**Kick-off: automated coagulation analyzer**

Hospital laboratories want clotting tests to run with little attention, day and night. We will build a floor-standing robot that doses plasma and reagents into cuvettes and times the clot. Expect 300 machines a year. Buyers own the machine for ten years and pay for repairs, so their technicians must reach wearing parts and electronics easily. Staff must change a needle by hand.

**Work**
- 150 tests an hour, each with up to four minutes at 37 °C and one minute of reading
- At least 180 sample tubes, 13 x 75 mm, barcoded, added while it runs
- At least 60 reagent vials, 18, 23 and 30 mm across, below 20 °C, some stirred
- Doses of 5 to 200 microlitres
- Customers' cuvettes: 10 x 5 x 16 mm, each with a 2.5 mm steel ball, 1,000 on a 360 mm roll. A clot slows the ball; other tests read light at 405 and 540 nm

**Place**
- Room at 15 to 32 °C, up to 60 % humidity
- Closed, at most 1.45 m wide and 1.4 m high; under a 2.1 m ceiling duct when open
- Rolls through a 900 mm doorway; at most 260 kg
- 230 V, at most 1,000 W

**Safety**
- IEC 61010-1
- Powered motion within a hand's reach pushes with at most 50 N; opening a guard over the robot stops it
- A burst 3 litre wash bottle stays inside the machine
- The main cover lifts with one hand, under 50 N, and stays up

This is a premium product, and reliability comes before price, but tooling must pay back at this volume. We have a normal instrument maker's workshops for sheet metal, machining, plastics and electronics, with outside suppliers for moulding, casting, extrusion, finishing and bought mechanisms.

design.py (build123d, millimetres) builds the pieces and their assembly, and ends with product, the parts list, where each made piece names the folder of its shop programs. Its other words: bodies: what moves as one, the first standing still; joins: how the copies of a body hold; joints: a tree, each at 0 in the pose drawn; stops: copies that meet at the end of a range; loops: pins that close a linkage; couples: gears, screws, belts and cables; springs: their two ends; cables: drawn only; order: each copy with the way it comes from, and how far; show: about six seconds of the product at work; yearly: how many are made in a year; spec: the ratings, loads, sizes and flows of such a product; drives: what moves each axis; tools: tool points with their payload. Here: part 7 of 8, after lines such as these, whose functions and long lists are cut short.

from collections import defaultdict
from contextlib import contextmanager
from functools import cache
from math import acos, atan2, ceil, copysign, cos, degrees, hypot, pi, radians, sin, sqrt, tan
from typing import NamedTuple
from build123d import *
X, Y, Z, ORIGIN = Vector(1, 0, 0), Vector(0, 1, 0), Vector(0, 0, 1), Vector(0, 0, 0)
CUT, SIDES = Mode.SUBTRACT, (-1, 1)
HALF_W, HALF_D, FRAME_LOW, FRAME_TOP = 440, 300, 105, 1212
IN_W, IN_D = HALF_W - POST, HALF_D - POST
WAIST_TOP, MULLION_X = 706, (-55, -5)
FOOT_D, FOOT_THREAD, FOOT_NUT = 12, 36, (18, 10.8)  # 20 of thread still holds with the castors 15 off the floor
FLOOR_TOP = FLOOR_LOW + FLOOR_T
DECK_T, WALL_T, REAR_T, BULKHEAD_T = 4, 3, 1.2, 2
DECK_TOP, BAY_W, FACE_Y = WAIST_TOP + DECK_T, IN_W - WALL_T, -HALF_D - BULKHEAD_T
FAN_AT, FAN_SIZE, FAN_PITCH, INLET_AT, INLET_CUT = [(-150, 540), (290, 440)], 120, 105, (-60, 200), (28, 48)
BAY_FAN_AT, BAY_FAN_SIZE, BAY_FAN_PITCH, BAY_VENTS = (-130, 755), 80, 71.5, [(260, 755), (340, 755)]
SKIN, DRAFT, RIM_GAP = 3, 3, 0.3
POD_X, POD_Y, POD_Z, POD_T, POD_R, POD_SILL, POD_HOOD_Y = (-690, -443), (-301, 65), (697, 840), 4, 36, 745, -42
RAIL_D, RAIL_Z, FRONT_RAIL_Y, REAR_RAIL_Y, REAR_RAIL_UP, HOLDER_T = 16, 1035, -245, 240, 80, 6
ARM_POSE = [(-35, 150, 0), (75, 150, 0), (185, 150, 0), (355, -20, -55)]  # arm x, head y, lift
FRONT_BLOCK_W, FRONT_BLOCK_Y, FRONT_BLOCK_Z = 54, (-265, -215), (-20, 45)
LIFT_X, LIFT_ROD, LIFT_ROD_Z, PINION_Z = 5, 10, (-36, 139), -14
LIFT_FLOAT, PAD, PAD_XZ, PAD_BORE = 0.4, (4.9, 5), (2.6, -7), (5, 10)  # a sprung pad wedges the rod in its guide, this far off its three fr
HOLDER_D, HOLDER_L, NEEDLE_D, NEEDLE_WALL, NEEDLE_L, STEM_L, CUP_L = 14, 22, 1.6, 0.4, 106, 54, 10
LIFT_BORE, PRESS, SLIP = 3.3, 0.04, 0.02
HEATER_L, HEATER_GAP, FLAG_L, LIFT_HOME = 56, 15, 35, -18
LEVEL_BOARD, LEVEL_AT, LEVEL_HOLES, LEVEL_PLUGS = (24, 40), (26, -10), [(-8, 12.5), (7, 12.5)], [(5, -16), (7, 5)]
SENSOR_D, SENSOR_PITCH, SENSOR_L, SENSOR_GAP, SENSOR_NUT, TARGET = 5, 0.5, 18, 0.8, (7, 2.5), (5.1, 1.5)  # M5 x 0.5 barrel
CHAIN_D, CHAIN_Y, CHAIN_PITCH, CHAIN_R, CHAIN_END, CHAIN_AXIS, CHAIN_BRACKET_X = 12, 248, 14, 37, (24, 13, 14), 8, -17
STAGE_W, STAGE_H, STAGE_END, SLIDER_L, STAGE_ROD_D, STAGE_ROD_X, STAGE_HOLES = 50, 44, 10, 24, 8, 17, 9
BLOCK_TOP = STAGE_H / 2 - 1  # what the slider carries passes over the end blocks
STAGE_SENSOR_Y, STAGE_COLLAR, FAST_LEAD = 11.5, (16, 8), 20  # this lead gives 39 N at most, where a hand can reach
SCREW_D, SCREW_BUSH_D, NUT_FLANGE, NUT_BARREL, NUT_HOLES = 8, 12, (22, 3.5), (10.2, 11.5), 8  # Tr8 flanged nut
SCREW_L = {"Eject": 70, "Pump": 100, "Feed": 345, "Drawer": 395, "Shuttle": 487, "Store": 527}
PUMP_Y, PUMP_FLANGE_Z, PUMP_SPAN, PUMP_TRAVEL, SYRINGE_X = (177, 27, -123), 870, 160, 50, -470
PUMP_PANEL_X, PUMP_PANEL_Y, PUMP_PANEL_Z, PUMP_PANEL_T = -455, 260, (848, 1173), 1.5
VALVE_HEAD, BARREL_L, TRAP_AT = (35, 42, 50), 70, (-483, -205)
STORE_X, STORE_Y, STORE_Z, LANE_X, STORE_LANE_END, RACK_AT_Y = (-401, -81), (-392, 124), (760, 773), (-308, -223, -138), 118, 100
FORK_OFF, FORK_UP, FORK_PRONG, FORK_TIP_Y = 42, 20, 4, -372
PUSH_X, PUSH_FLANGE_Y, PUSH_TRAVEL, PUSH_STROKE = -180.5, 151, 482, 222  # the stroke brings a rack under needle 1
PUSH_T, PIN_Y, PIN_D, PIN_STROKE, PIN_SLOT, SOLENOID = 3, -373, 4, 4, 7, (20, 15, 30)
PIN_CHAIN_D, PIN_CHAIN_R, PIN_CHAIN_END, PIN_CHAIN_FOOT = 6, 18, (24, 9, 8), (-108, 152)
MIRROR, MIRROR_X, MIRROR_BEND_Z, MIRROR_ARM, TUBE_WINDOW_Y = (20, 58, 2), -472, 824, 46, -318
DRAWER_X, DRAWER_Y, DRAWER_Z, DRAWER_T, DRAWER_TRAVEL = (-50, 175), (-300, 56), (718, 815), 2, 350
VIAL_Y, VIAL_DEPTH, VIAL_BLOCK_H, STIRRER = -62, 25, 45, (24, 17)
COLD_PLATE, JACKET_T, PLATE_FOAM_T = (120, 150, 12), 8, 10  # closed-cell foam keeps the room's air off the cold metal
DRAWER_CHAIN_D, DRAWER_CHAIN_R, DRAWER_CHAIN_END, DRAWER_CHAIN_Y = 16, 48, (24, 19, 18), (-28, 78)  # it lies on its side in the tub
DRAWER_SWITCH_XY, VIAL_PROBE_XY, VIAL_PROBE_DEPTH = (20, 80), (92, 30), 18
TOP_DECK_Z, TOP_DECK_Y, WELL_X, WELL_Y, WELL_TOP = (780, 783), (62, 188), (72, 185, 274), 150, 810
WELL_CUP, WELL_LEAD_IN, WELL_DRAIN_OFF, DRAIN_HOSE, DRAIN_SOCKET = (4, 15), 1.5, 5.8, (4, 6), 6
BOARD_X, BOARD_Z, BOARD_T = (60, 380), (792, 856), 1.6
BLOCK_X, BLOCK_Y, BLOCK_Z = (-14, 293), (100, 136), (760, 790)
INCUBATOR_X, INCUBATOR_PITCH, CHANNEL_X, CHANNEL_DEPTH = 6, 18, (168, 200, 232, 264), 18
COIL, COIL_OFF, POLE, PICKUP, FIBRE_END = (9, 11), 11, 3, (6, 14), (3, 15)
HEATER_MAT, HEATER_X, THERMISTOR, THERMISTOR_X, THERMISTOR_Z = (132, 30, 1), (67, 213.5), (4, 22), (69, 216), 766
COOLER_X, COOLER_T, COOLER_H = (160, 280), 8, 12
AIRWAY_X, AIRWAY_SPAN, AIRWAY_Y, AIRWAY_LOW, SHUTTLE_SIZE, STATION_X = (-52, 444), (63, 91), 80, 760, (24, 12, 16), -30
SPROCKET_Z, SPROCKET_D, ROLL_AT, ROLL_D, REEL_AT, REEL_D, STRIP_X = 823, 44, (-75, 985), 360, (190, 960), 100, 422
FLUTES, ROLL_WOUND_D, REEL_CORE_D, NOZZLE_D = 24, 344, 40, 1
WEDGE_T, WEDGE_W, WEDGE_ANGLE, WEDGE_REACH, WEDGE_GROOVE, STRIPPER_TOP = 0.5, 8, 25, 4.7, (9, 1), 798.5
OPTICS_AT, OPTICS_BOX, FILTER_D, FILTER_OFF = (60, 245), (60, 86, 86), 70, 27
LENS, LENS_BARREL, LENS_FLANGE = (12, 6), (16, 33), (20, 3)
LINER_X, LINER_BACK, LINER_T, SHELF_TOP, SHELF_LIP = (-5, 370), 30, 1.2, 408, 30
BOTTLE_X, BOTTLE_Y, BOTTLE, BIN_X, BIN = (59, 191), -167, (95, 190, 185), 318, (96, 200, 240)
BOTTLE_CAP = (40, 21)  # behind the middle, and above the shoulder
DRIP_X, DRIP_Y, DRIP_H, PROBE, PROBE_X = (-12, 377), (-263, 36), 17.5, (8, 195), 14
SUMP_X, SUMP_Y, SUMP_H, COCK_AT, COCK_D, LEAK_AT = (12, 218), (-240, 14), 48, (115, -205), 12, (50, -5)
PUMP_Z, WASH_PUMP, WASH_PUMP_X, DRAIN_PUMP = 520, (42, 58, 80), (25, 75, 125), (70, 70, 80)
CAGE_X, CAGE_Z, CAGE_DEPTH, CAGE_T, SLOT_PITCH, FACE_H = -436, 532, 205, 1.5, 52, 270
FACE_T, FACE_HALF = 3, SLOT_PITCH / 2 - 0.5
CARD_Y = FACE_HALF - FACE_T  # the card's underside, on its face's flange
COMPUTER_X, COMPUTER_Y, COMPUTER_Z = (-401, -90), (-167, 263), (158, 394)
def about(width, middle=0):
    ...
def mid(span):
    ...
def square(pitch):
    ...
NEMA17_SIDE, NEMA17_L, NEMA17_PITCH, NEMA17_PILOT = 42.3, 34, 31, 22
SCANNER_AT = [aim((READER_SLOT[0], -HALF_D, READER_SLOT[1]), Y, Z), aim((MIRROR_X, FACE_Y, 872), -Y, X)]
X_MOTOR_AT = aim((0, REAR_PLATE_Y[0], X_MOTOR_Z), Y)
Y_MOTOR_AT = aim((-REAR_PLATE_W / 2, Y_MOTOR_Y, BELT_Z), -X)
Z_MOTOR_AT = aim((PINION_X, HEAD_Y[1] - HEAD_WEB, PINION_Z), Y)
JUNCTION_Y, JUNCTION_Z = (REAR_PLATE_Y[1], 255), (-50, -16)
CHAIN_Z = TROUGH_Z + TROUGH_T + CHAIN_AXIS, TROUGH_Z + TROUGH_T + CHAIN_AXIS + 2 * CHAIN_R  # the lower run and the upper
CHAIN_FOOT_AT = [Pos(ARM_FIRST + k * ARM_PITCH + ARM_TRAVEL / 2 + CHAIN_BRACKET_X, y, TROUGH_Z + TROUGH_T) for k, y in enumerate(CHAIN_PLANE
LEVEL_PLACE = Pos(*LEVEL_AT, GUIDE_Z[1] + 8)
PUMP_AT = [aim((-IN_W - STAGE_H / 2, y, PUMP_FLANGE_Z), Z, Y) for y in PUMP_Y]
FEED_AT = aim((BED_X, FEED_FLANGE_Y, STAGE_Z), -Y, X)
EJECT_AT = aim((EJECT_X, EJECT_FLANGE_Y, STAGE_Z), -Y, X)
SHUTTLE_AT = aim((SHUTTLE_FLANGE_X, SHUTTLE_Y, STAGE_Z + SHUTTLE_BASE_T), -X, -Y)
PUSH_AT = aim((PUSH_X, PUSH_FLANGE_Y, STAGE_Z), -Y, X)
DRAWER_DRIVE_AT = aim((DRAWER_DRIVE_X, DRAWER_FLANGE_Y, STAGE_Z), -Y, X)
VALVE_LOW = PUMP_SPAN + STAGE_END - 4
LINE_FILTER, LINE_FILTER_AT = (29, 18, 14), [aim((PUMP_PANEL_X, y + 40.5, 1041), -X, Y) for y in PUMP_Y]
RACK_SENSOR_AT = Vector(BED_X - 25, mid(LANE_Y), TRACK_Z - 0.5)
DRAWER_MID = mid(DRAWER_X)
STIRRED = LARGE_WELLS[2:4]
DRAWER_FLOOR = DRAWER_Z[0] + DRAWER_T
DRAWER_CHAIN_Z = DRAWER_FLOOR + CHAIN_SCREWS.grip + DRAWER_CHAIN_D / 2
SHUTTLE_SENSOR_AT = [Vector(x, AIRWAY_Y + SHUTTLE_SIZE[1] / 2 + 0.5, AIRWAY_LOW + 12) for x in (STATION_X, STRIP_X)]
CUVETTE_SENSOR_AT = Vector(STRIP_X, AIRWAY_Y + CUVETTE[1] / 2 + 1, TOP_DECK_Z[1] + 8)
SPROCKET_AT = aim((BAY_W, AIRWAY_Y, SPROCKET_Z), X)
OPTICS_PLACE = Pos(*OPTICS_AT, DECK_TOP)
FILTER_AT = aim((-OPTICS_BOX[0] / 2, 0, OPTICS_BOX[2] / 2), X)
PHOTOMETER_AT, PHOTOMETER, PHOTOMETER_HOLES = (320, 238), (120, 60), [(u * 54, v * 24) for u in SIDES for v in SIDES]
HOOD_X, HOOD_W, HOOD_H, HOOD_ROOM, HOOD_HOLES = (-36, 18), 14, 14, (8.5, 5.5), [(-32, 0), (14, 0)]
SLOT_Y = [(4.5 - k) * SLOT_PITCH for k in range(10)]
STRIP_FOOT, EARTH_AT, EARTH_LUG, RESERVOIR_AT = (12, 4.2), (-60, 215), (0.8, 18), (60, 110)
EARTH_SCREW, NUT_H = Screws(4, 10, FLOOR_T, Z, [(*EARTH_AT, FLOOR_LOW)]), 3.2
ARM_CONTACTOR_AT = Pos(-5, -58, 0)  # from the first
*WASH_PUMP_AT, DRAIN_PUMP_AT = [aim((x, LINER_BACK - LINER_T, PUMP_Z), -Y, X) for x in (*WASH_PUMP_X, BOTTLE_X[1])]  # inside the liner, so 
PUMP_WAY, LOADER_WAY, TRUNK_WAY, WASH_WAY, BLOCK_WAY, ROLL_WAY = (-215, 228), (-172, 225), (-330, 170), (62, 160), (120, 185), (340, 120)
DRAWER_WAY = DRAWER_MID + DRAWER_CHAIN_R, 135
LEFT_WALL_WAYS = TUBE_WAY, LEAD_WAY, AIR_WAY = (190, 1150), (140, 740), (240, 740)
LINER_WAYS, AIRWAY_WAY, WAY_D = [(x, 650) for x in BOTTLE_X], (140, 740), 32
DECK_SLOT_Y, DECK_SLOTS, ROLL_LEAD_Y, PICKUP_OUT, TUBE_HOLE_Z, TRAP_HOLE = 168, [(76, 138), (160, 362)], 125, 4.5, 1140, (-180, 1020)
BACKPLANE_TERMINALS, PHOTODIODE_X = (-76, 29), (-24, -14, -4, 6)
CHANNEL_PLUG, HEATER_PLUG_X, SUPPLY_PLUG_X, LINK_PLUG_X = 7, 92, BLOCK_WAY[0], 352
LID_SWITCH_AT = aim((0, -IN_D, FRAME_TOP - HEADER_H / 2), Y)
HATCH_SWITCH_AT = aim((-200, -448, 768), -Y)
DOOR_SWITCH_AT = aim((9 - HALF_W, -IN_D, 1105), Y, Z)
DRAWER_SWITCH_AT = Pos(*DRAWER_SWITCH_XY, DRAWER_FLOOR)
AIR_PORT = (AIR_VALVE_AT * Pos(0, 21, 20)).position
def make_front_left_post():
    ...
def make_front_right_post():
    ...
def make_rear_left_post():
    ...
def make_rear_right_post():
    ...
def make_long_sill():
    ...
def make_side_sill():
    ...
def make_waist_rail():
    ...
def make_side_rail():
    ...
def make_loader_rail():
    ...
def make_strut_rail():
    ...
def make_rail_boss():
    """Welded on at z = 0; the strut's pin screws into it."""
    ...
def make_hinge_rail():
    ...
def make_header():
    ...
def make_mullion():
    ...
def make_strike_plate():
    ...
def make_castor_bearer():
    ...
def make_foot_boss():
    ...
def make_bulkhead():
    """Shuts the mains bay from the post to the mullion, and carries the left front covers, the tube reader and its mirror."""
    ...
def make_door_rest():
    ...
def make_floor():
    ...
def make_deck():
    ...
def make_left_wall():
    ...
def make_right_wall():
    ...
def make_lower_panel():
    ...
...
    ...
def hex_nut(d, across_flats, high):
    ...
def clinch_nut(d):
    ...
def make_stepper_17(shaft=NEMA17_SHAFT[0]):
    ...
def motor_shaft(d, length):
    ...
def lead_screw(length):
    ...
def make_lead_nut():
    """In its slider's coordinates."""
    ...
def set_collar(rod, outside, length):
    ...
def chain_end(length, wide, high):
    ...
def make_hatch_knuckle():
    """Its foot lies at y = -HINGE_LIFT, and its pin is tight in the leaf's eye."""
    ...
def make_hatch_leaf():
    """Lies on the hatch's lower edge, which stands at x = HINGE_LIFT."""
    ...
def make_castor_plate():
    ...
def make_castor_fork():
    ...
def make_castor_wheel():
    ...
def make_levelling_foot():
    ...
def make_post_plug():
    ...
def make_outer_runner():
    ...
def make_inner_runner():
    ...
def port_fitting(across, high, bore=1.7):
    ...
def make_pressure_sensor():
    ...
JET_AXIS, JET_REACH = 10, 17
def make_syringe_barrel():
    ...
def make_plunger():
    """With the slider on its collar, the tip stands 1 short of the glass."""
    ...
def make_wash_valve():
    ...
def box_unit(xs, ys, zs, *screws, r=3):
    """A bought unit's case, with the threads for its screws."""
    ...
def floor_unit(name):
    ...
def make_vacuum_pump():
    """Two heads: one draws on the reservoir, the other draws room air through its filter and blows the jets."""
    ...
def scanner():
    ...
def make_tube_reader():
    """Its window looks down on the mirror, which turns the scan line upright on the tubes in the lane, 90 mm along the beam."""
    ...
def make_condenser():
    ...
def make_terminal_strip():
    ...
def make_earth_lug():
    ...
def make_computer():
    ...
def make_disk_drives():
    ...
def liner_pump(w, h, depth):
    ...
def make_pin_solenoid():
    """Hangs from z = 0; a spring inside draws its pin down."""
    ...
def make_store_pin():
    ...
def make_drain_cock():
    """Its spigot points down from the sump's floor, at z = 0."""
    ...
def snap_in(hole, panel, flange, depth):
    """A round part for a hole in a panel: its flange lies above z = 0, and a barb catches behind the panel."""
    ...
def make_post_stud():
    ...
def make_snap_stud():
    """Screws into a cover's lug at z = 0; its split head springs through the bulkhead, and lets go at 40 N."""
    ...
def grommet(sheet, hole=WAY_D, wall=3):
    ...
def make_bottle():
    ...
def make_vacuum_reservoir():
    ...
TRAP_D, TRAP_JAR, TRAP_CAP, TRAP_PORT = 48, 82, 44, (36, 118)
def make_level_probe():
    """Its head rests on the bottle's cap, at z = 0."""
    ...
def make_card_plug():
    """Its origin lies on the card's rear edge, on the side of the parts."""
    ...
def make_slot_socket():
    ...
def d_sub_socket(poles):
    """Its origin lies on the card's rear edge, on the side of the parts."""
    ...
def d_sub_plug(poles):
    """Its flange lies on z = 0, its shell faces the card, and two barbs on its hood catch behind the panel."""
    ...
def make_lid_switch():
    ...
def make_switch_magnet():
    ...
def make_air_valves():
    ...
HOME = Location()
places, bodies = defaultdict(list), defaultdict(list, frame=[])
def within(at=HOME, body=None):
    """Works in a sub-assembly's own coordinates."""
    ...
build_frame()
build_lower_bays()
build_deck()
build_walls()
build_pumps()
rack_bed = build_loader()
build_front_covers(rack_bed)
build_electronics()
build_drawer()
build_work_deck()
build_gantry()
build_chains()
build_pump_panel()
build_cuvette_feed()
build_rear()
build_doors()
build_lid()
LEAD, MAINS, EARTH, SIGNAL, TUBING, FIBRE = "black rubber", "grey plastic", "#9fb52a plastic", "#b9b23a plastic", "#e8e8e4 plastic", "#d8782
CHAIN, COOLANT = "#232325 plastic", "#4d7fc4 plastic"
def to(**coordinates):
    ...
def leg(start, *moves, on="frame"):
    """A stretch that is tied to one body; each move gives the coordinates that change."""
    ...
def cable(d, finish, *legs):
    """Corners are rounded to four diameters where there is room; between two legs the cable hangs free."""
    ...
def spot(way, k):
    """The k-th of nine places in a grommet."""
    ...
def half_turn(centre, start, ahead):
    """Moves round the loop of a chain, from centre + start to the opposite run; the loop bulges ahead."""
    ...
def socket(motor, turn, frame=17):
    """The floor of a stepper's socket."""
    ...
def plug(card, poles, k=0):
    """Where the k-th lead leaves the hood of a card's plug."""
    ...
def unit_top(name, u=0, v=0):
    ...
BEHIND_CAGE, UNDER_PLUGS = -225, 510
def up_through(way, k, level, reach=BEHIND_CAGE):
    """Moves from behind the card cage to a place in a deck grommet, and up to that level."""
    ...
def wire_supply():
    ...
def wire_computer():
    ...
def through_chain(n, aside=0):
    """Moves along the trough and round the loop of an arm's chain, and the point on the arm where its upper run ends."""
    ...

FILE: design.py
def wire_arm(n, x, y, lift):
    arm, head, rod = f"arm {n}", f"head {n}", f"lift {n}"
    (box_y, box_low, box_top), needle_arm = (JUNCTION_Y[1], *JUNCTION_Z), n < len(ARM_POSE)
    (loop, link), (_, trunk_link), (_, tube_link) = [through_chain(n, aside) for aside in (0, -1.6, 3.1)]
    links = leg(CHAIN_FOOT_AT[n - 1].position + Vector(CHAIN_END[0] / 2, 0, CHAIN_AXIS), *loop)
    u, v = spot(TRUNK_WAY, (2, 8, 0, 6)[n - 1])
    fixed = leg(plug(n - 1, 25), to(x=-205), to(z=676 + n), to(x=u, y=v), to(z=750), to(x=-370, y=trunk_link.Y), to(z=CHAIN_Z[0]), *loop)
    hole_y, hole_z = TUBE_WAY[0], TUBE_WAY[1] + (-8, -5, -2, 5)[n - 1]
    down_the_wall = to(x=-388), to(y=hole_y + 25, z=hole_z + 10), to(y=272 + 5 * n), to(z=850), to(y=tube_link.Y, z=CHAIN_Z[0]), *loop
    if needle_arm:
        supply = leg((SYRINGE_X, PUMP_Y[n - 1], PUMP_FLANGE_Z + VALVE_LOW + VALVE_HEAD[2]), to(z=TUBE_HOLE_Z), to(x=-445), to(x=-425, y=hole_y, z=hole_z), *down_the_wall)
    else:
        supply = leg(AIR_PORT + Z * 24, to(y=hole_y - 40), to(y=hole_y, z=hole_z), *down_the_wall)
    (u, v, _), tail = Vector(PUMP_WAY) + Vector(square(7)[n - 1]), X_SENSOR_AT[n - 1] + Y * SENSOR_L
    cable(2, LEAD, leg(plug(n - 1, 25, 3), to(x=BEHIND_CAGE), to(x=u, y=v), to(z=772 + 3 * n), to(x=-399 + 2.5 * n, y=tail.Y + 5), to(z=tail.Z), to(x=tail.X), to(y=tail.Y)))
    with within(Pos(x, 0, RAIL_Z)):
        cable(CHAIN_D, CHAIN, links, leg(link + X, to(x=link.X), on=arm))
        cable(6, LEAD, fixed, leg(trunk_link, to(x=-49), to(z=-115), to(y=245, z=-85), to(z=box_low + 12), to(x=-25), on=arm))
        cable(4, LEAD, leg(socket(X_MOTOR_AT, 180, 23), to(z=-112), to(x=5, y=box_y - 5), to(z=box_low), on=arm))
        cable(4, LEAD, leg(socket(Y_MOTOR_AT, 90), to(y=277), to(z=box_top - 12), to(y=box_y), on=arm))
        cable(2, LEAD, leg(Y_SENSOR_AT + Y * SENSOR_L, to(y=box_y - 5), to(z=box_top), on=arm))
        motor, front = socket(Pos(0, y, 0) * Z_MOTOR_AT, 0), mid(FRONT_BLOCK_Y)
        # The pickup's head stands forward, so its lead and tube lie in loops that it draws out on its way to the rear.
        rise, bow = (85, [to(z=110), to(y=front + 45, z=140)]) if needle_arm else (130, [to(z=170), to(y=front + 90), to(z=70), to(y=front + 125)])
        cable(4, LEAD, leg((14, 238, box_top), to(z=8), to(x=33, y=222, z=28), to(y=198), to(x=23, y=172, z=54), to(y=front), to(z=rise), on=arm), leg(motor + Z * rise, to(z=motor.Z), on=head))
        cable(2, LEAD, leg(Z_SENSOR_AT + Y * (y + SENSOR_L), to(y=y + 33), to(x=motor.X + 5, z=34), to(y=motor.Y), to(z=motor.Z), on=head))
        top = Vector(LIFT_X, y, LIFT_ROD_Z[1] + 8 + lift)
        along = leg(tube_link, to(x=-44), to(z=-130), to(y=270, z=-90), to(z=125), to(x=28), to(y=192), to(z=54), to(y=front + 20), *bow, on=arm)
        beside = to(y=y - 10), to(x=36, y=y + 21)  # a lead that follows the rod passes behind its guide and beside the arm's motor
        if needle_arm:
            needle = Vector(LIFT_X, y + LIFT_FLOAT, LIFT_ROD_Z[0] + lift)
            clip = needle + Vector(NEEDLE_D / 2, 0, -HOLDER_L - NEEDLE_NUT[1] - 2)
            cable(1.6, TUBING, supply, along, leg(top + Vector(0, -30, 14), to(y=needle.Y), to(z=needle.Z + NEEDLE_TOP), on=rod))
            feed, probe = [(Pos(0, y, 0) * LEVEL_PLACE * Pos(u, v, BOARD_T)).position for u, v in LEVEL_PLUGS]
            level = leg((21, 228, box_top), to(z=4), to(x=33, y=218, z=18), to(y=190), to(x=31, y=160, z=54), to(y=front + 15), to(z=100), on=arm)
            cable(2, SIGNAL, level, leg(feed + Z * 80, to(z=feed.Z), on=head))
            down_the_rod = leg(top + Vector(10, -8, 10), to(x=probe.X, y=y + 16), to(z=clip.Z + 24), to(y=clip.Y, z=clip.Z), to(x=clip.X), on=rod)
            cable(2, SIGNAL, leg(probe, to(z=40), on=head), down_the_rod)  # its slack stands above the head as the needle goes down
        else:
            port = Vector(LIFT_X + 9, y, LIFT_ROD_Z[0] - STEM_L + lift)
            cable(3, LEAD, supply, along, leg(top + Vector(8, -30, 6), *beside, to(z=port.Z + 60), to(y=y, z=port.Z + 42), to(x=port.X, z=port.Z + 22), to(z=port.Z + 11), on=rod))
        if n == 3:
            heater = Vector(LIFT_X + 3, y, LIFT_ROD_Z[0] - HOLDER_L - HEATER_GAP - 16 + lift)
            feed = leg((7, 230, box_top), to(z=12), to(x=33, y=224, z=38), to(y=196), to(x=27, y=172, z=60), to(y=front + 10), to(z=105), to(y=front + 35, z=135), on=arm)
            cable(3, LEAD, feed, leg(top + Vector(8, -30, 6), *beside, to(z=heater.Z + 40), to(y=y, z=heater.Z + 20), to(z=heater.Z), to(x=heater.X), on=rod))


def wire_stages():
    """A stage's sensors join its lead in the motor's plug."""
    motor = socket(HOME, 90)
    for at in (*PUMP_AT, FEED_AT, EJECT_AT, SHUTTLE_AT, PUSH_AT, DRAWER_DRIVE_AT):
        with within(at):
            cable(2, LEAD, leg((0, BLOCK_TOP + 5, (STAGE_END - SENSOR_D) / 2), to(z=-3), to(y=NEMA17_SIDE / 2 + 1.5, z=-15), to(z=motor.Z), to(x=27), to(y=4), to(x=motor.X)))
    for at in PUMP_AT:
        with within(at):
            cable(2, LEAD, leg((0, BLOCK_TOP - GAUGE[1], GAUGE_PORT_Z), to(y=-14), to(x=28), to(z=motor.Z), to(x=24, y=-4), to(x=motor.X)))


def wire_left_side():
    """Syringe motors, valves, interlock and loader."""

    def through_wall(k, level):
        (y, z), x = spot(LEAD_WAY, k), spot(PUMP_WAY, k)[0]
        return *up_through(PUMP_WAY, k, z), to(x=x - 60, y=y), to(x=-427 - 2 * k), to(z=level)

    for k, (at, y) in enumerate(zip(PUMP_AT, PUMP_Y)):
        motor = socket(at, 90)
        cable(4, LEAD, leg(plug(k, 9), *through_wall(k, 780 + 5 * k), to(x=motor.X, y=y + 34), to(z=motor.Z), to(y=motor.Y)))
        cable(3, LEAD, leg(plug(6, 25, k), *through_wall(3 + k, 796 + 4 * k), to(x=-442, y=y + 40), to(z=PUMP_FLANGE_Z + VALVE_PORT_Z), to(x=SYRINGE_X + 10)))
    cable(4, LEAD, leg(plug(6, 25, 3), *through_wall(6, 810), to(x=-420, y=AIR_PORT.Y - 20), to(z=AIR_PORT.Z - 35)))
    switch, hatch = LID_SWITCH_AT.position + Y * 5, HATCH_SWITCH_AT.position + Vector(22, -6, 0)
    cable(3, LEAD, leg(plug(6, 25, 4), *up_through(PUMP_WAY, 8, 765), to(x=-398, y=259), to(z=1178), to(y=-150), to(y=-190, z=switch.Z), to(y=switch.Y), to(x=-22)))  # below the left strut
    cable(3, LEAD, leg(plug(6, 25, 5), *up_through(LOADER_WAY, 5, 724), to(x=-97, y=190), to(y=-440), to(x=-160, y=hatch.Y, z=hatch.Z), to(x=hatch.X)))
    door, (y, z) = DOOR_SWITCH_AT.position + Vector(0, 6, -22), spot(AIR_WAY, 4)
    cable(3, LEAD, leg(plug(6, 25, 7), *up_through(TRUNK_WAY, 7, z), to(x=-360, y=y), to(x=-415), to(y=200, z=770), to(y=-230), to(x=door.X, y=door.Y, z=820), to(z=door.Z)))
    reader = SCANNER_AT[1].position + Vector(25, -30, 0)
    x, y = spot(PUMP_WAY, 7)
    cable(4, MAINS, leg(reader, to(x=-397), to(y=-312, z=851), to(y=200), to(x=x, y=y, z=790), to(z=COMPUTER_Z[1] - 4)))
    feed, ejector, shuttle, pusher = [socket(at, 90) for at in (FEED_AT, EJECT_AT, SHUTTLE_AT, PUSH_AT)]
    y, z = spot(LEAD_WAY, 7)
    cable(4, LEAD, leg(plug(4, 25, 0), *up_through(LOADER_WAY, 0, z), to(x=-240, y=205), to(x=-290, y=y), to(x=-425), to(y=feed.Y, z=feed.Z), to(x=feed.X)))
    y, z = spot(LEAD_WAY, 8)
    cable(4, LEAD, leg(plug(5, 25, 4), *up_through(TRUNK_WAY, 1, z), to(x=-365, y=y), to(x=-452), to(y=90, z=ejector.Z - 6), to(y=ejector.Y, z=ejector.Z), to(x=ejector.X)))
    cable(4, LEAD, leg(plug(4, 25, 1), *up_through(LOADER_WAY, 1, 730), to(x=-97, y=185), to(y=shuttle.Y - 20), to(x=shuttle.X, z=shuttle.Z), to(y=shuttle.Y)))
    cable(4, LEAD, leg(plug(4, 25, 2), *up_through(LOADER_WAY, 7, pusher.Z + 6), to(x=-140), to(y=pusher.Y, z=pusher.Z), to(x=pusher.X)))
    lane, (y, z) = RACK_SENSOR_AT - Z * SENSOR_L, spot(AIR_WAY, 3)
    cable(2, LEAD, leg(plug(4, 9, 1), *up_through(TRUNK_WAY, 3, z), to(x=-365, y=y), to(x=-458), to(y=200, z=720), to(y=-372), to(x=lane.X, y=lane.Y), to(z=lane.Z)))
    cable(3, LEAD, leg(plug(6, 25, 8), *up_through(LOADER_WAY, 8, BAY_FAN_AT[1] + 5), to(x=-185, y=255), to(y=HALF_D - 12), to(x=BAY_FAN_AT[0] - BAY_FAN_SIZE / 2)))


def wire_store_pins():
    (x, foot), half, y = PIN_CHAIN_FOOT, PIN_CHAIN_END[0] / 2, PUSH_SLIDER.position.Y
    centre = Vector(x, y - half - 2, mid((DECK_TOP, PUSH_PLATE_Z)))
    loop = lambda r, *more: leg(centre - Z * r + Y, *half_turn(centre, -Z * r, -Y), *more, on="store pusher")
    cable(PIN_CHAIN_D, CHAIN, leg((x, foot - half, centre.Z - PIN_CHAIN_R), to(y=foot - half - 1)), loop(PIN_CHAIN_R, to(y=y - half)))
    inner, over, last = PIN_CHAIN_R - 1.4, PUSH_PLATE_Z + PUSH_T + 1.5, SOLENOID_AT[-1].position + Vector(0, SOLENOID[1] / 2, -10)
    fixed = leg(plug(6, 25, 6), *up_through(LOADER_WAY, 2, 722), to(x=-125, y=205), to(x=x, y=foot + 35, z=centre.Z - inner), to(y=foot - half))
    cable(3, LEAD, fixed, loop(inner, to(y=y + half + 12), to(x=last.X, z=last.Z), to(y=last.Y)))
    for a, b in zip(LANE_X[::-1], LANE_X[-2::-1]):  # on from one solenoid to the next, over the plate where the stage lies between them
        between = [to(x=a - 14), to(y=y + 16), to(z=over), to(y=y + 8), to(x=b + 14), to(y=y + 16), to(z=last.Z), to(y=PIN_Y)] if a > PUSH_X > b else []
        cable(2, LEAD, leg((a - SOLENOID[0] / 2, PIN_Y, last.Z), *between, to(x=b + SOLENOID[0] / 2), on="store pusher"))

def wire_work_deck():
    drawer, roll, wheel = socket(DRAWER_DRIVE_AT, 90), socket(SPROCKET_AT, 90), socket(OPTICS_PLACE * FILTER_AT, -90)
    cable(4, LEAD, leg(plug(4, 9), to(x=BEHIND_CAGE), to(x=-60, y=70), *up_through(ROLL_WAY, 6, drawer.Z, 200), to(x=262, y=160), to(y=drawer.Y), to(x=drawer.X)))
    cable(4, LEAD, leg(plug(5, 25), to(x=BEHIND_CAGE), to(x=-60, y=62, z=585), *up_through(ROLL_WAY, 5, 740, 200), to(x=roll.X, y=ROLL_LEAD_Y, z=762), to(z=roll.Z), to(y=roll.Y)))
    cable(4, LEAD, leg(plug(5, 9), *up_through(BLOCK_WAY, 3, wheel.Z), to(x=wheel.X), to(y=wheel.Y)))
    lamp = (OPTICS_PLACE * Pos(OPTICS_BOX[0] / 2 + LENS_FLANGE[1] + 20, FILTER_OFF, OPTICS_BOX[2] / 2)).position
    cable(3, LEAD, leg(plug(6, 25, 9), *up_through(BLOCK_WAY, 8, lamp.Z), to(y=lamp.Y), to(x=lamp.X)))
    x, y = spot(ROLL_WAY, 2)
    cable(4, MAINS, leg(SCANNER_AT[0].position + Vector(0, 55, -25), to(z=732), to(y=60), to(x=x, y=y), to(z=420), to(x=-120), to(z=COMPUTER_Z[1] - 4)))
    middle, board_y, low, over = mid(BLOCK_Y), BOARD_SEAT_Y - 8 - BOARD_T, BLOCK_Z[1] + 5, BOARD_Z[0] + CHANNEL_PLUG
    for k, x in enumerate(CHANNEL_X):
        dodge = x - 7 * (k == len(CHANNEL_X) - 1)  # the last channel's leads pass to the left of the third well
        for s in SIDES:
            rise = lambda level: (to(x=dodge + 2.5 * s, y=BLOCK_Y[1] + 6, z=over + level), to(y=board_y))
            for core, level in ((1, 0), (-1, 5)):
                cable(1, SIGNAL, leg((x + s * (COIL_OFF - 1.7 * core), middle + 1.7 * core, BLOCK_Z[1]), to(z=low), to(y=middle + 11), *rise(level)))
            cable(1, SIGNAL, leg((x + 2.5 * s, BLOCK_Y[1], SENSE_Z), to(y=BLOCK_Y[1] + PICKUP_OUT), to(z=over - 5), to(x=dodge + 2.5 * s, y=WELL_Y - 4), to(y=board_y)))
            cable(1, SIGNAL, leg((x + 2.5 * s, BLOCK_Y[0], SENSE_Z), to(y=BLOCK_Y[0] - PICKUP_OUT), to(z=low), to(x=x + 15.4 * s, y=middle - 8), to(y=middle + 11), *rise(10)))
        a, b = square(2.2)[k]
        cable(2, FIBRE, leg((x, BLOCK_Y[1], BEAM_Z), to(y=BLOCK_Y[1] + 3), to(x=dodge, y=WELL_Y), to(y=DECK_SLOT_Y), to(z=768 + b), to(y=195 + a), to(x=-14 + a), to(y=lamp.Y + a), to(z=lamp.Z + b), to(x=OPTICS_AT[0] - OPTICS_BOX[0] / 2 - 20)))
        diode = PHOTOMETER_AT[0] + PHOTODIODE_X[-1 - k]
        cable(2, FIBRE, leg((x, BLOCK_Y[0], BEAM_Z), to(y=BLOCK_Y[0] - 19 + 3 * k), to(x=diode), to(y=DECK_SLOT_Y), to(z=765), to(y=PHOTOMETER_AT[1]), to(z=DECK_TOP + 8 + BOARD_T + HOOD_ROOM[1] + FIBRE_END[1])))
    mats = [(x - 25, middle + HEATER_MAT[1] / 2, BLOCK_Z[0] - HEATER_MAT[2]) for x in HEATER_X]
    for k, start in enumerate(sorted(mats + [(x, BLOCK_Y[1], THERMISTOR_Z) for x in THERMISTOR_X])):
        cable(2, LEAD, leg(start, to(y=BLOCK_Y[1] + (9, 6.5)[k in (1, 2)]), to(x=HEATER_PLUG_X + 5 * (k - 1.5), z=THERMISTOR_Z), to(y=DECK_SLOT_Y), to(z=BOARD_Z[0])))
    station, *outer = [at + Y * SENSOR_L for at in (*SHUTTLE_SENSOR_AT, CUVETTE_SENSOR_AT)]
    cable(2, LEAD, leg(plug(5, 25, 1), *up_through(WASH_WAY, 0, 755), to(x=station.X), to(y=station.Y + 20, z=station.Z), to(y=station.Y)))
    for k, tail in enumerate(outer):
        y, z = spot(AIRWAY_WAY, 3 * k)
        cable(2, LEAD, leg(plug(5, 25, 2 + k), to(x=BEHIND_CAGE), to(x=-60, y=54 - 4 * k, z=592), *up_through(ROLL_WAY, 7 + k, z, 200), to(x=375, y=y), to(x=tail.X), to(y=tail.Y + 15, z=tail.Z), to(y=tail.Y)))
    cable(4, LEAD, leg((LINK_PLUG_X, DECK_SLOT_Y, BOARD_Z[0]), to(z=DECK_TOP + 13), to(y=PHOTOMETER_AT[1] - PHOTOMETER[1] / 2)))


def wire_lower_bays():
    contactor, vacuum = unit_top("Contactor"), unit_top("Vacuum pump")
    knob = Vector(CAGE_X + 14 - FACE_T, SLOT_Y[6], CAGE_Z + KNOB_Z)
    cable(3, LEAD, leg(knob, to(x=knob.X + 23), to(y=knob.Y + CARD_Y - BOARD_T)))
    cable(5, MAINS, leg(plug(6, 9), to(x=-170), to(z=COMPUTER_Z[1] - 4)))
    cable(3, LEAD, leg(plug(6, 25, 10), to(x=BEHIND_CAGE), to(x=contactor.X, y=contactor.Y + 12), to(z=contactor.Z)))
    cable(4, LEAD, leg(plug(6, 25, 11), to(x=BEHIND_CAGE), to(x=vacuum.X - 45, y=vacuum.Y), to(z=vacuum.Z)))

    def into_liner(way, k, lane):
        x, z = spot(LINER_WAYS[way], k)
        return to(x=BEHIND_CAGE), to(x=-40, y=50 + 4 * lane, z=z), to(x=x), to(y=15)

    for k, at in enumerate(WASH_PUMP_AT):
        pump = (at * Pos(0, WASH_PUMP[1] / 2, 12)).position
        cable(3, LEAD, leg(plug(6, 25, 12 + k), *into_liner(0, k, 2 + k), to(x=pump.X, y=pump.Y, z=pump.Z + 45), to(z=pump.Z)))
    pump, leak = (DRAIN_PUMP_AT * Pos(-25, DRAIN_PUMP[1] / 2, 12)).position, Vector(*LEAK_AT, SUMP_LOW + SKIN + 10)
    cable(3, LEAD, leg(plug(5, 25, 6), *into_liner(1, 0, 5), to(x=pump.X, y=pump.Y, z=pump.Z + 45), to(z=pump.Z)))
    cable(2, LEAD, leg(plug(5, 9, 1), *into_liner(0, 3, 6), to(x=leak.X, y=leak.Y), to(z=leak.Z)))
    chiller = unit_top("Chiller", -85, -60)
    cable(3, LEAD, leg(plug(4, 25, 3), to(x=BEHIND_CAGE), to(x=-40, y=85, z=480), to(x=chiller.X, y=chiller.Y), to(z=chiller.Z)))  # alarm contact
    for k, (x, z) in enumerate(FAN_AT):
        cable(3, LEAD, leg(plug(6, 25, 15 + k), to(x=BEHIND_CAGE), to(x=-200, y=120), to(x=x - FAN_SIZE / 2 - 14, y=215), to(y=HALF_D - 12, z=z + 30), to(x=x - FAN_SIZE / 2)))
    for k, (x, z) in enumerate(LINER_WAYS):
        probe = Vector(x + PROBE_X, BOTTLE_Y + BOTTLE_CAP[0] + PROBE[0] / 2 + 3, SHELF_TOP + BOTTLE[2] + BOTTLE_CAP[1] + 3)
        cable(2, LEAD, leg(plug(3, 9, k), to(x=BEHIND_CAGE), to(x=-40, y=50 + 4 * k, z=z - 3), to(x=x + 7), to(y=0), to(x=probe.X, y=-60), to(y=-95, z=probe.Z), to(y=probe.Y)))

def in_drawer_chain(aside, up, *moves):
    """The point at the fixed end of the drawer's chain, and the stretch round its loop and on by these moves, which are given with the drawer shut."""
    centre, start = Vector(DRAWER_MID, DRAWER_CHAIN_Y[0] - DRAWER_CHAIN_END[0] / 2 - 2, DRAWER_CHAIN_Z + up), X * (DRAWER_CHAIN_R + aside)
    with within(Pos(0, -DRAWER_TRAVEL, 0)):
        loop = leg(centre + start + Y, *half_turn(centre, start, -Y), *moves, on="drawer")
    return Vector(centre.X + start.X, DRAWER_CHAIN_Y[1] - DRAWER_CHAIN_END[0] / 2, centre.Z), loop


def wire_drawer():
    """Its chain, stirrers, thermistor and switch, and the coolant: from the chiller to the cold plate, on through the block's cooler, and back."""
    ((x, front), (_, rear)), (probe_x, probe_y), under = STIRRED, VIAL_PROBE_XY, DRAWER_Z[1] - VIAL_BLOCK_H
    foot, loop = in_drawer_chain(0, 0, to(y=DRAWER_CHAIN_Y[0] - DRAWER_CHAIN_END[0] / 2))
    cable(DRAWER_CHAIN_D, CHAIN, leg(foot, to(y=foot.Y - 1)), loop)
    stirrers = to(y=5), to(x=x, z=745), to(y=rear + 3), to(z=under)
    probe = to(y=0), to(x=45, z=746), to(x=probe_x, y=probe_y), to(z=under + VIAL_PROBE_DEPTH - THERMISTOR[1])
    for d, start, aside, moves in ((3, plug(6, 25, 17), 5.5, stirrers), (2, plug(5, 25, 5), -5.5, probe)):
        foot, loop = in_drawer_chain(aside, 0, *moves)
        cable(d, LEAD, leg(start, to(x=BEHIND_CAGE), to(x=-60, y=120 + aside), to(x=foot.X, y=DRAWER_WAY[1] - 4), to(z=foot.Z), to(y=foot.Y)), loop)
    with within(Pos(0, -DRAWER_TRAVEL, 0)):
        cable(3, LEAD, leg((x, rear - 3, under), to(z=under - 15), to(y=front), to(z=under), on="drawer"))
    switch, coil = DRAWER_SWITCH_AT.position + Vector(0, 9, 6), unit_top("Contactor", 0, 12) + ARM_CONTACTOR_AT.position
    for k, (start, *moves) in enumerate(((plug(3, 25, 1), to(x=BEHIND_CAGE), to(x=-60, y=140)), (coil, to(z=600)))):
        u, v = spot(WASH_WAY, 1 + 2 * k)
        cable(2, LEAD, leg(start, *moves, to(x=u, y=v), to(z=switch.Z), to(x=switch.X + 3 - 6 * k, y=switch.Y + 25), to(y=switch.Y)))
    cooler_y, cooler_z = BLOCK_Y[0] - COOLER_T / 2 - 0.5, BLOCK_Z[0] + COOLER_H / 2
    for s in SIDES:
        foot, loop = in_drawer_chain(0, s * 3.2, to(y=VIAL_Y + 108), to(x=DRAWER_MID - s * 4, z=under - 6), to(y=VIAL_Y + 75))
        feed = leg(unit_top("Chiller", -70, -20), to(z=400), to(x=foot.X, y=DRAWER_WAY[1] + 4, z=620), to(z=foot.Z), to(y=foot.Y))
        back = leg((COOLER_X[0], cooler_y, cooler_z), to(x=105), to(x=66, z=742), to(y=134, z=foot.Z + 3), to(x=foot.X, z=foot.Z), to(y=foot.Y))
        cable(6, COOLANT, feed if s < 0 else back, loop)
    (u, v), chiller = spot(ROLL_WAY, 0), unit_top("Chiller", 60, -20)
    cable(6, COOLANT, leg((COOLER_X[1], cooler_y, cooler_z), to(x=u - 14), to(x=u, y=v, z=735), to(z=620), to(x=chiller.X, y=chiller.Y, z=400), to(z=chiller.Z)))


def lay_tubes():
    """Wash liquid, drains and air. No liquid passes the deck over the computer or the supply, and no tube has a joint behind the liner."""
    caps = [Vector(x, BOTTLE_Y + BOTTLE_CAP[0], SHELF_TOP + BOTTLE[2]) for x in BOTTLE_X]
    for k, (at, well, y) in enumerate(zip(WASH_PUMP_AT, WELL_X, PUMP_Y)):
        beside = Vector(2.2, 0).rotate(Axis.Z, 120 * k)
        inlet, outlet = [(at * Pos(0, WASH_PUMP[1] / 2, out)).position for out in (62, 38)]
        cable(3, TUBING, leg(caps[0] + beside - Z * (BOTTLE[2] - 8), to(z=660 + 3 * k), to(x=inlet.X, y=inlet.Y), to(z=inlet.Z)))
        (u, v), (wall_y, wall_z), (way_x, way_z) = spot(WASH_WAY, 6 + k), spot(AIR_WAY, k), spot(LINER_WAYS[0], 6 + k)
        sieve, half = LINE_FILTER_AT[k].position - X * 9, LINE_FILTER[1] / 2
        across = to(z=768), to(x=u - 25, y=181 + 4 * k), to(x=-230), to(x=-340, y=wall_y, z=wall_z)
        cable(3, TUBING, leg(outlet, to(z=outlet.Z + 40), to(x=way_x, z=way_z), to(y=100), to(x=u, y=v), *across, to(x=-425 - 4 * k), to(z=790 + 4 * k), to(x=-438, y=y + 46, z=825), to(z=1015), to(x=sieve.X, y=sieve.Y), to(z=sieve.Z - half)))
        cable(3, TUBING, leg(sieve + Z * half, to(z=PUMP_FLANGE_Z + VALVE_PORT_Z - 9)))
        (u, v), (way_x, way_z) = spot((WASH_WAY, BLOCK_WAY, ROLL_WAY)[k], (2, 2, 3)[k]), spot(LINER_WAYS[1], 6 + k)
        under_deck = [to(z=765)], [to(z=760), to(x=148)], [to(z=757), to(x=u - 28, y=v + 16)]
        drain, intake = Vector(well, WELL_Y + WELL_DRAIN_OFF, TOP_DECK_Z[1] + DRAIN_SOCKET), (DRAIN_PUMP_AT * Pos(0, DRAIN_PUMP[1] / 2, 35)).position
        cable(DRAIN_HOSE[1], TUBING, leg(drain, *under_deck[k], to(x=u, y=v, z=730), to(z=way_z), to(x=way_x, y=80), to(y=intake.Y), to(z=intake.Z)))
    outlet = (DRAIN_PUMP_AT * Pos(0, DRAIN_PUMP[1] / 2, 65)).position
    cable(8, TUBING, leg(outlet, to(z=680), to(y=caps[1].Y), to(z=caps[1].Z - 10)))
    pump, reservoir = unit_top("Vacuum pump"), Vector(*RESERVOIR_AT, FLOOR_TOP + 160)
    front, rear = [Vector(TRAP_AT[0], TRAP_AT[1] + s * TRAP_PORT[0], PUMP_PANEL_Z[0] + PUMP_PANEL_T + TRAP_PORT[1]) for s in SIDES]
    cable(3, TUBING, leg(pump, to(z=335), to(x=reservoir.X + 2, y=reservoir.Y), to(z=reservoir.Z)))
    for k, (d, start) in enumerate(((3, reservoir - X * 2), (6, pump + X * 25))):  # suction by the trap, and pressure
        (u, v), (wall_y, wall_z) = spot(LOADER_WAY, 3 + k), spot(AIR_WAY, 6 + k)
        ends = [to(y=TRAP_HOLE[0]), to(z=TRAP_HOLE[1]), to(x=rear.X), to(y=rear.Y + 14, z=rear.Z + 25), to(z=rear.Z), to(y=rear.Y)], [to(x=-428, y=AIR_PORT.Y - 10), to(z=AIR_PORT.Z - 35)]
        cable(d, TUBING, leg(start, to(z=410), to(x=u, y=v), to(z=wall_z), to(x=-260, y=wall_y), to(x=-440 - 4 * k), to(z=(826, 815)[k]), *ends[k]))
    cable(3, TUBING, leg(front, to(y=front.Y - 14), to(z=AIR_PORT.Z - 38), to(y=AIR_PORT.Y - 12, z=AIR_PORT.Z), to(x=-IN_W - 48)))
    for k, (s, end) in enumerate(zip(SIDES, AIRWAY_X)):  # to both ends of the airway; at 11 l/min this bore loses under 0.05 bar
        (y, z), jet = spot(TUBE_WAY, 6 + 2 * k), Vector(end + s * JET_AXIS, AIRWAY_Y + JET_REACH - 6, AIRWAY_LOW + 10)
        ends = [to(z=785), to(x=-75), to(x=-70, y=150), to(x=jet.X, y=118, z=jet.Z)], [to(z=875), to(x=372), to(z=AIRWAY_WAY[1] + 3), to(y=AIRWAY_WAY[0] + 5), to(x=jet.X), to(y=118, z=jet.Z)]
        cable(6, TUBING, leg(AIR_PORT + Z * 8 * (1 - k), to(y=y - 70), to(x=-440, y=y, z=z), to(x=-395), *ends[k], to(y=jet.Y)))


def thread_strip():
    """From the roll, under the sprocket, to the reel."""
    climb = atan2(REEL_AT[1] - SPROCKET_Z, REEL_AT[0] - AIRWAY_Y)
    wraps = [(ROLL_AT, ROLL_WOUND_D, 0), *[((AIRWAY_Y, SPROCKET_Z), SPROCKET_D - 2 * WEDGE_GROOVE[1], climb * k / 4) for k in range(5)], (REEL_AT, REEL_CORE_D, climb)]
    first, *rest = [(y + (d / 2 + 0.4) * sin(a), z - (d / 2 + 0.4) * cos(a)) for (y, z), d, a in wraps]
    cable(0.5, TUBING, leg((STRIP_X, *first), *[to(y=y, z=z) for y, z in rest]))


wire_supply()
wire_computer()
for n, pose in enumerate(ARM_POSE, 1):
    wire_arm(n, *pose)
wire_stages()
wire_left_side()
wire_store_pins()
wire_work_deck()
wire_lower_bays()
wire_drawer()
lay_tubes()
thread_strip()


def copies(name, piece):
    return [at * piece for at in places[name]]


if __name__ == "__main__":
    assembly = Compound(children=[
        *copies("Long sill", make_long_sill()),  # Long sill
        *copies("Front left post", make_front_left_post()),  # Front left post
        *copies("Front right post", make_front_right_post()),  # Front right post
        *copies("Mullion", make_mullion()),  # Mullion
        *copies("Waist rail", make_waist_rail()),  # Waist rail
        *copies("Header", make_header()),  # Header
        *copies("Side sill", make_side_sill()),  # Side sill
        *copies("Loader rail", make_loader_rail()),  # Loader rail
        *copies("Side rail", make_side_rail()),  # Side rail
        *copies("Strut rail", make_strut_rail()),  # Strut rail
        *copies("Rail boss", make_rail_boss()),  # Rail boss
        *copies("Rear left post", make_rear_left_post()),  # Rear left post
        *copies("Rear right post", make_rear_right_post()),  # Rear right post
        *copies("Hinge rail", make_hinge_rail()),  # Hinge rail
        *copies("Castor bearer", make_castor_bearer()),  # Castor bearer
        *copies("Foot boss", make_foot_boss()),  # Foot boss
        *copies("Bulkhead", make_bulkhead()),  # Bulkhead
        *copies("Door rest", make_door_rest()),  # Door rest
        *copies("Post plug", make_post_plug()),  # Post plug
        *copies("Post stud", make_post_stud()),  # Post stud
        *copies("Strike plate", make_strike_plate()),  # Strike plate
        *copies("Castor plate", make_castor_plate()),  # Castor plate
        *copies("Castor fork", make_castor_fork()),  # Castor fork
        *copies("Castor wheel", make_castor_wheel()),  # Castor wheel
        *copies("Cap screw M8x12", screw("Cap", 8, 12)),  # Cap screw M8x12
        *copies("Levelling foot", make_levelling_foot()),  # Levelling foot
        *copies("Foot nut", hex_nut(FOOT_D, *FOOT_NUT)),  # Foot nut
        *copies("Floor", make_floor()),  # Floor
        *copies("Power supply", floor_unit("Power supply")),  # Power supply
        *copies("Button screw M4x8", screw("Button", 4, 8)),  # Button screw M4x8
        *copies("Chiller", floor_unit("Chiller")),  # Chiller
        *copies("Vacuum pump", make_vacuum_pump()),  # Vacuum pump
        *copies("Contactor", floor_unit("Contactor")),  # Contactor
        *copies("Button screw M4x10", screw("Button", 4, 10)),  # Button screw M4x10
        *copies("Earth nut", hex_nut(4, 7, NUT_H)),  # Earth nut
        *copies("Earth lug", make_earth_lug()),  # Earth lug
        *copies("Terminal strip", make_terminal_strip()),  # Terminal strip
        *copies("Button screw M4x12", screw("Button", 4, 12)),  # Button screw M4x12
        *copies("Vacuum reservoir", make_vacuum_reservoir()),  # Vacuum reservoir
        *copies("Drip tray", make_drip_tray()),  # Drip tray
        *copies("Drain cock", make_drain_cock()),  # Drain cock
        *copies("Leak sensor", box_unit(about(30), about(12), (0, 10), r=2)),  # Leak sensor
        *copies("Bay floor", make_bay_floor()),  # Bay floor
        *copies("Bay liner", make_bay_liner()),  # Bay liner
        *copies("Shelf", make_shelf()),  # Shelf
        *copies("Bottle guide", make_bottle_guide()),  # Bottle guide
        *copies("Wash pump", liner_pump(*WASH_PUMP)),  # Wash pump
        *copies("Drain pump", liner_pump(*DRAIN_PUMP)),  # Drain pump
        *copies("Button screw M4x6", screw("Button", 4, 6)),  # Button screw M4x6
        *copies("Thin grommet", grommet(LINER_T)),  # Thin grommet
        *copies("Rack tray", make_rack_tray()),  # Rack tray
        *copies("Bottle", make_bottle()),  # Bottle
        *copies("Level probe", make_level_probe()),  # Level probe
        *copies("Bin floor", make_bin_floor()),  # Bin floor
        *copies("Bin wall", make_bin_wall()),  # Bin wall
        *copies("Deck", make_deck()),  # Deck
        *copies("Stage motor block", make_stage_motor_block()),  # Stage motor block
        *copies("Store motor", make_stepper_17(SCREW_D)),  # Store motor
        *copies("Store lead screw", lead_screw(SCREW_L["Store"])),  # Store lead screw
        *copies("Store rod", make_store_rod()),  # Store rod
        *copies("Store nut", make_lead_nut()),  # Store nut
        *copies("Feed motor", make_stepper_17(SCREW_D)),  # Feed motor
        *copies("Feed lead screw", lead_screw(SCREW_L["Feed"])),  # Feed lead screw
        *copies("Cap screw M3x10", screw("Cap", 3, 10)),  # Cap screw M3x10
        *copies("Feed rod", make_feed_rod()),  # Feed rod
        *copies("Stage slider", make_stage_slider()),  # Stage slider
        *copies("Feed nut", make_lead_nut()),  # Feed nut
        *copies("Stage end block", make_stage_end_block()),  # Stage end block
        *copies("Screw bush", sleeve(SCREW_D + 0.05, SCREW_BUSH_D + PRESS, STAGE_END)),  # Screw bush
        *copies("Drawer motor", make_stepper_17(SCREW_D)),  # Drawer motor
        *copies("Drawer lead screw", lead_screw(SCREW_L["Drawer"])),  # Drawer lead screw
        *copies("Drawer rod", make_drawer_rod()),  # Drawer rod
        *copies("Drawer nut", make_lead_nut()),  # Drawer nut
        *copies("Pin chain end", chain_end(*PIN_CHAIN_END)),  # Pin chain end
        *copies("Standoff M3x10", standoff(3, DRAWER_FLOOR - DECK_TOP)),  # Standoff M3x10
        *copies("Drawer chain end", chain_end(*DRAWER_CHAIN_END)),  # Drawer chain end
        *copies("Drawer switch", make_lid_switch()),  # Drawer switch
        *copies("Lamp house", make_lamp_house()),  # Lamp house
        *copies("Stepper 17", make_stepper_17()),  # Stepper 17
        *copies("Stepper 17 shaft", motor_shaft(*NEMA17_SHAFT)),  # Stepper 17 shaft
        *copies("Button screw M3x8", screw("Button", 3, 8)),  # Button screw M3x8
        *copies("Filter wheel", make_filter_wheel()),  # Filter wheel
        *copies("Filter 405", plain_rod(*FILTER_SIZE)),  # Filter 405
        *copies("Filter 540", plain_rod(*FILTER_SIZE)),  # Filter 540
        *copies("Set screw M3x4", set_screw(4)),  # Set screw M3x4
        *copies("Lens barrel", make_lens_barrel()),  # Lens barrel
        *copies("Condenser", make_condenser()),  # Condenser
        *copies("Halogen lamp", revolved((0, -26), (6, -24), (8, -6), (10, -6), (10, 0), (16, 0), (16, 20), (0, 20))),  # Halogen lamp
        *copies("Fibre ferrule", plain_rod(5.95, 22)),  # Fibre ferrule
        *copies("Lamp house lid", make_lamp_house_lid()),  # Lamp house lid
        *copies("Button screw M3x6", screw("Button", 3, 6)),  # Button screw M3x6
        *copies("Deck grommet", grommet(DECK_T)),  # Deck grommet
        *copies("Standoff M3x8", standoff(3, 8)),  # Standoff M3x8
        *copies("Photometry board", make_photometry_board()),  # Photometry board
        *copies("Detector hood", make_detector_hood()),  # Detector hood
        *copies("Fibre end", plain_rod(*FIBRE_END)),  # Fibre end
        *copies("Door switch", make_lid_switch()),  # Door switch
        *copies("Left wall", make_left_wall()),  # Left wall
        *copies("Grommet", grommet(WALL_T)),  # Grommet
        *copies("Right wall", make_right_wall()),  # Right wall
        *copies("Pump motor", make_stepper_17(SCREW_D)),  # Pump motor
        *copies("Pump lead screw", lead_screw(SCREW_L["Pump"])),  # Pump lead screw
        *copies("Pump rod", make_pump_rod()),  # Pump rod
        *copies("Pump nut", make_lead_nut()),  # Pump nut
        *copies("Stage collar", set_collar(STAGE_ROD_D, *STAGE_COLLAR)),  # Stage collar
        *copies("Valve head", make_valve_head()),  # Valve head
        *copies("Syringe barrel", make_syringe_barrel()),  # Syringe barrel
        *copies("Tube fitting", port_fitting(9, 16)),  # Tube fitting
        *copies("Wash valve", make_wash_valve()),  # Wash valve
        *copies("Pressure sensor", make_pressure_sensor()),  # Pressure sensor
        *copies("Cap screw M4x40", screw("Cap", 4, 40)),  # Cap screw M4x40
        *copies("Plunger arm", make_plunger_arm()),  # Plunger arm
        *copies("Plunger", make_plunger()),  # Plunger
        *copies("Air valves", make_air_valves()),  # Air valves
        *copies("Bed base", make_bed_base()),  # Bed base
        *copies("Dog blade", make_dog_blade()),  # Dog blade
        *copies("Eject motor", make_stepper_17(SCREW_D)),  # Eject motor
        *copies("Eject lead screw", lead_screw(SCREW_L["Eject"])),  # Eject lead screw
        *copies("Eject rod", make_eject_rod()),  # Eject rod
        *copies("Eject nut", make_lead_nut()),  # Eject nut
        *copies("Eject finger", make_eject_finger()),  # Eject finger
        *copies("Bed skirt", make_bed_skirt()),  # Bed skirt
        *copies("Bed wall", make_bed_wall()),  # Bed wall
        *copies("Bed bar", make_bed_bar()),  # Bed bar
        *copies("Hoop socket", make_hoop_socket()),  # Hoop socket
        *copies("Shuttle base", make_shuttle_base()),  # Shuttle base
        *copies("Shuttle motor", make_stepper_17(SCREW_D)),  # Shuttle motor
        *copies("Shuttle lead screw", lead_screw(SCREW_L["Shuttle"])),  # Shuttle lead screw
        *copies("Shuttle rod", make_shuttle_rod()),  # Shuttle rod
        *copies("Shuttle nut", make_lead_nut()),  # Shuttle nut
        *copies("Hatch switch", make_lid_switch()),  # Hatch switch
        *copies("Push plate", make_push_plate()),  # Push plate
        *copies("Pin solenoid", make_pin_solenoid()),  # Pin solenoid
        *copies("Store pin", make_store_pin()),  # Store pin
        *copies("Standoff M4x50", standoff(4, 50)),  # Standoff M4x50
        *copies("Rack store", make_rack_store()),  # Rack store
        *copies("Rack bed", make_rack_bed()),  # Rack bed
        *copies("Bed post", make_bed_post()),  # Bed post
        *copies("Light sensor", plain_rod(SENSOR_D, SENSOR_L)),  # Light sensor
        *copies("Feed dog", make_feed_dog()),  # Feed dog
        *copies("Standoff M4x20", standoff(4, FORK_UP)),  # Standoff M4x20
        *copies("Shuttle finger", make_shuttle_finger()),  # Shuttle finger
        *copies("Sample rack", make_sample_rack()),  # Sample rack
        *copies("Sample tube", revolved((0, 0), (8, 0), (13, 4), (13, 75), (11, 75), (11, 5), (0, 1))),  # Sample tube
        *copies("Mirror", box_unit(about(MIRROR[0]), about(MIRROR[1]), (0, MIRROR[2]), r=0)),  # Mirror
        *copies("Tube reader", make_tube_reader()),  # Tube reader
        *copies("Barcode reader", scanner()),  # Barcode reader
        *copies("Lower panel", make_lower_panel()),  # Lower panel
        *copies("Cover lug", make_cover_lug()),  # Cover lug
        *copies("Clinch nut M4", clinch_nut(4)),  # Clinch nut M4
        *copies("Snap stud", make_snap_stud()),  # Snap stud
        *copies("Loader housing", make_loader_housing()),  # Loader housing
        *copies("Nose back", make_nose_back()),  # Nose back
        *copies("Hatch", make_hatch()),  # Hatch
        *copies("Hatch window", make_hatch_window()),  # Hatch window
        *copies("Hatch grip", make_hatch_grip()),  # Hatch grip
        *copies("Hatch magnet", make_switch_magnet()),  # Hatch magnet
        *copies("Hatch knuckle", make_hatch_knuckle()),  # Hatch knuckle
        *copies("Hatch leaf", make_hatch_leaf()),  # Hatch leaf
        *copies("Lane tab", make_lane_tab()),  # Lane tab
        *copies("Bed cover", make_bed_cover()),  # Bed cover
        *copies("Bed end", make_bed_end()),  # Bed end

        *copies("Cover spacer", sleeve(4.5, 10, WAIST_TOP - POD_Z[0] - POD_T)),  # Cover spacer
        *copies("Button screw M4x14", screw("Button", 4, 14)),  # Button screw M4x14
        *copies("Computer", make_computer()),  # Computer
        *copies("Disk drives", make_disk_drives()),  # Disk drives
        *copies("Fuse panel", make_fuse_panel()),  # Fuse panel
        *copies("Fuse holder", snap_in(FUSE_HOLE, CAGE_T, (14, 6), 26)),  # Fuse holder
        *copies("Fuse lamp", snap_in(FUSE_LAMP_HOLE, CAGE_T, (5, 2), 12)),  # Fuse lamp
        *copies("Loom bar", make_loom_bar()),  # Loom bar
        *copies("Standoff M4x35", standoff(4, 35)),  # Standoff M4x35
        *copies("Computer face", make_computer_face()),  # Computer face
        *copies("Cage shelf", make_cage_shelf()),  # Cage shelf
        *copies("Clinch nut M3", clinch_nut(3)),  # Clinch nut M3
        *copies("Cage side", make_cage_side()),  # Cage side
        *copies("Cage back", make_cage_back()),  # Cage back
        *copies("Plug panel", make_plug_panel()),  # Plug panel
        *copies("Loom plug 25", d_sub_plug(25)),  # Loom plug 25
        *copies("Loom plug 9", d_sub_plug(9)),  # Loom plug 9
        *copies("Cage shim", make_cage_shim()),  # Cage shim
        *copies("Card guide", make_card_guide()),  # Card guide
        *copies("Backplane", make_backplane()),  # Backplane
        *copies("Slot socket", make_slot_socket()),  # Slot socket
        *copies("Card face", make_card_face()),  # Card face
        *copies("Axis card", make_axis_card()),  # Axis card
        *copies("Card plug", make_card_plug()),  # Card plug
        *copies("Card socket 25", d_sub_socket(25)),  # Card socket 25
        *copies("Card socket 9", d_sub_socket(9)),  # Card socket 9
        *copies("Button screw M3x5", screw("Button", 3, 5)),  # Button screw M3x5
        *copies("Control face", make_control_face()),  # Control face
        *copies("Control card", make_control_card()),  # Control card
        *copies("Sounder gauze", box_unit((0, GAUZE[0]), about(GAUZE[1]), about(GAUZE[2], SOUNDER_Z), GAUZE_SCREWS, r=0)),  # Sounder gauze
        *copies("Volume knob", snap_in(KNOB_HOLE, FACE_T, (17, 14), 14)),  # Volume knob
        *copies("Wide face", make_wide_face()),  # Wide face
        *copies("Filler face", make_filler_face()),  # Filler face
        *copies("Dark face", make_dark_face()),  # Dark face
        *copies("Runner bracket", make_runner_bracket()),  # Runner bracket
        *copies("Outer runner", make_outer_runner()),  # Outer runner
        *copies("Inner runner", make_inner_runner()),  # Inner runner
        *copies("Button screw M4x5", screw("Button", 4, 5)),  # Button screw M4x5
        *copies("Drawer tub", make_drawer_tub()),  # Drawer tub
        *copies("Drawer face", make_drawer_face()),  # Drawer face
        *copies("Drawer back", make_drawer_back()),  # Drawer back
        *copies("Drawer magnet", make_switch_magnet()),  # Drawer magnet
        *copies("Drawer link", make_drawer_link()),  # Drawer link
        *copies("Drawer front", make_drawer_front()),  # Drawer front
        *copies("Vial block", make_vial_block()),  # Vial block
        *copies("Stirrer", plain_rod(*STIRRER)),  # Stirrer
        *copies("Cold plate", box_unit(about(COLD_PLATE[0]), about(COLD_PLATE[1]), (-COLD_PLATE[2], 0))),  # Cold plate
        *copies("Side foam", make_side_foam()),  # Side foam
        *copies("Block foam", make_block_foam()),  # Block foam
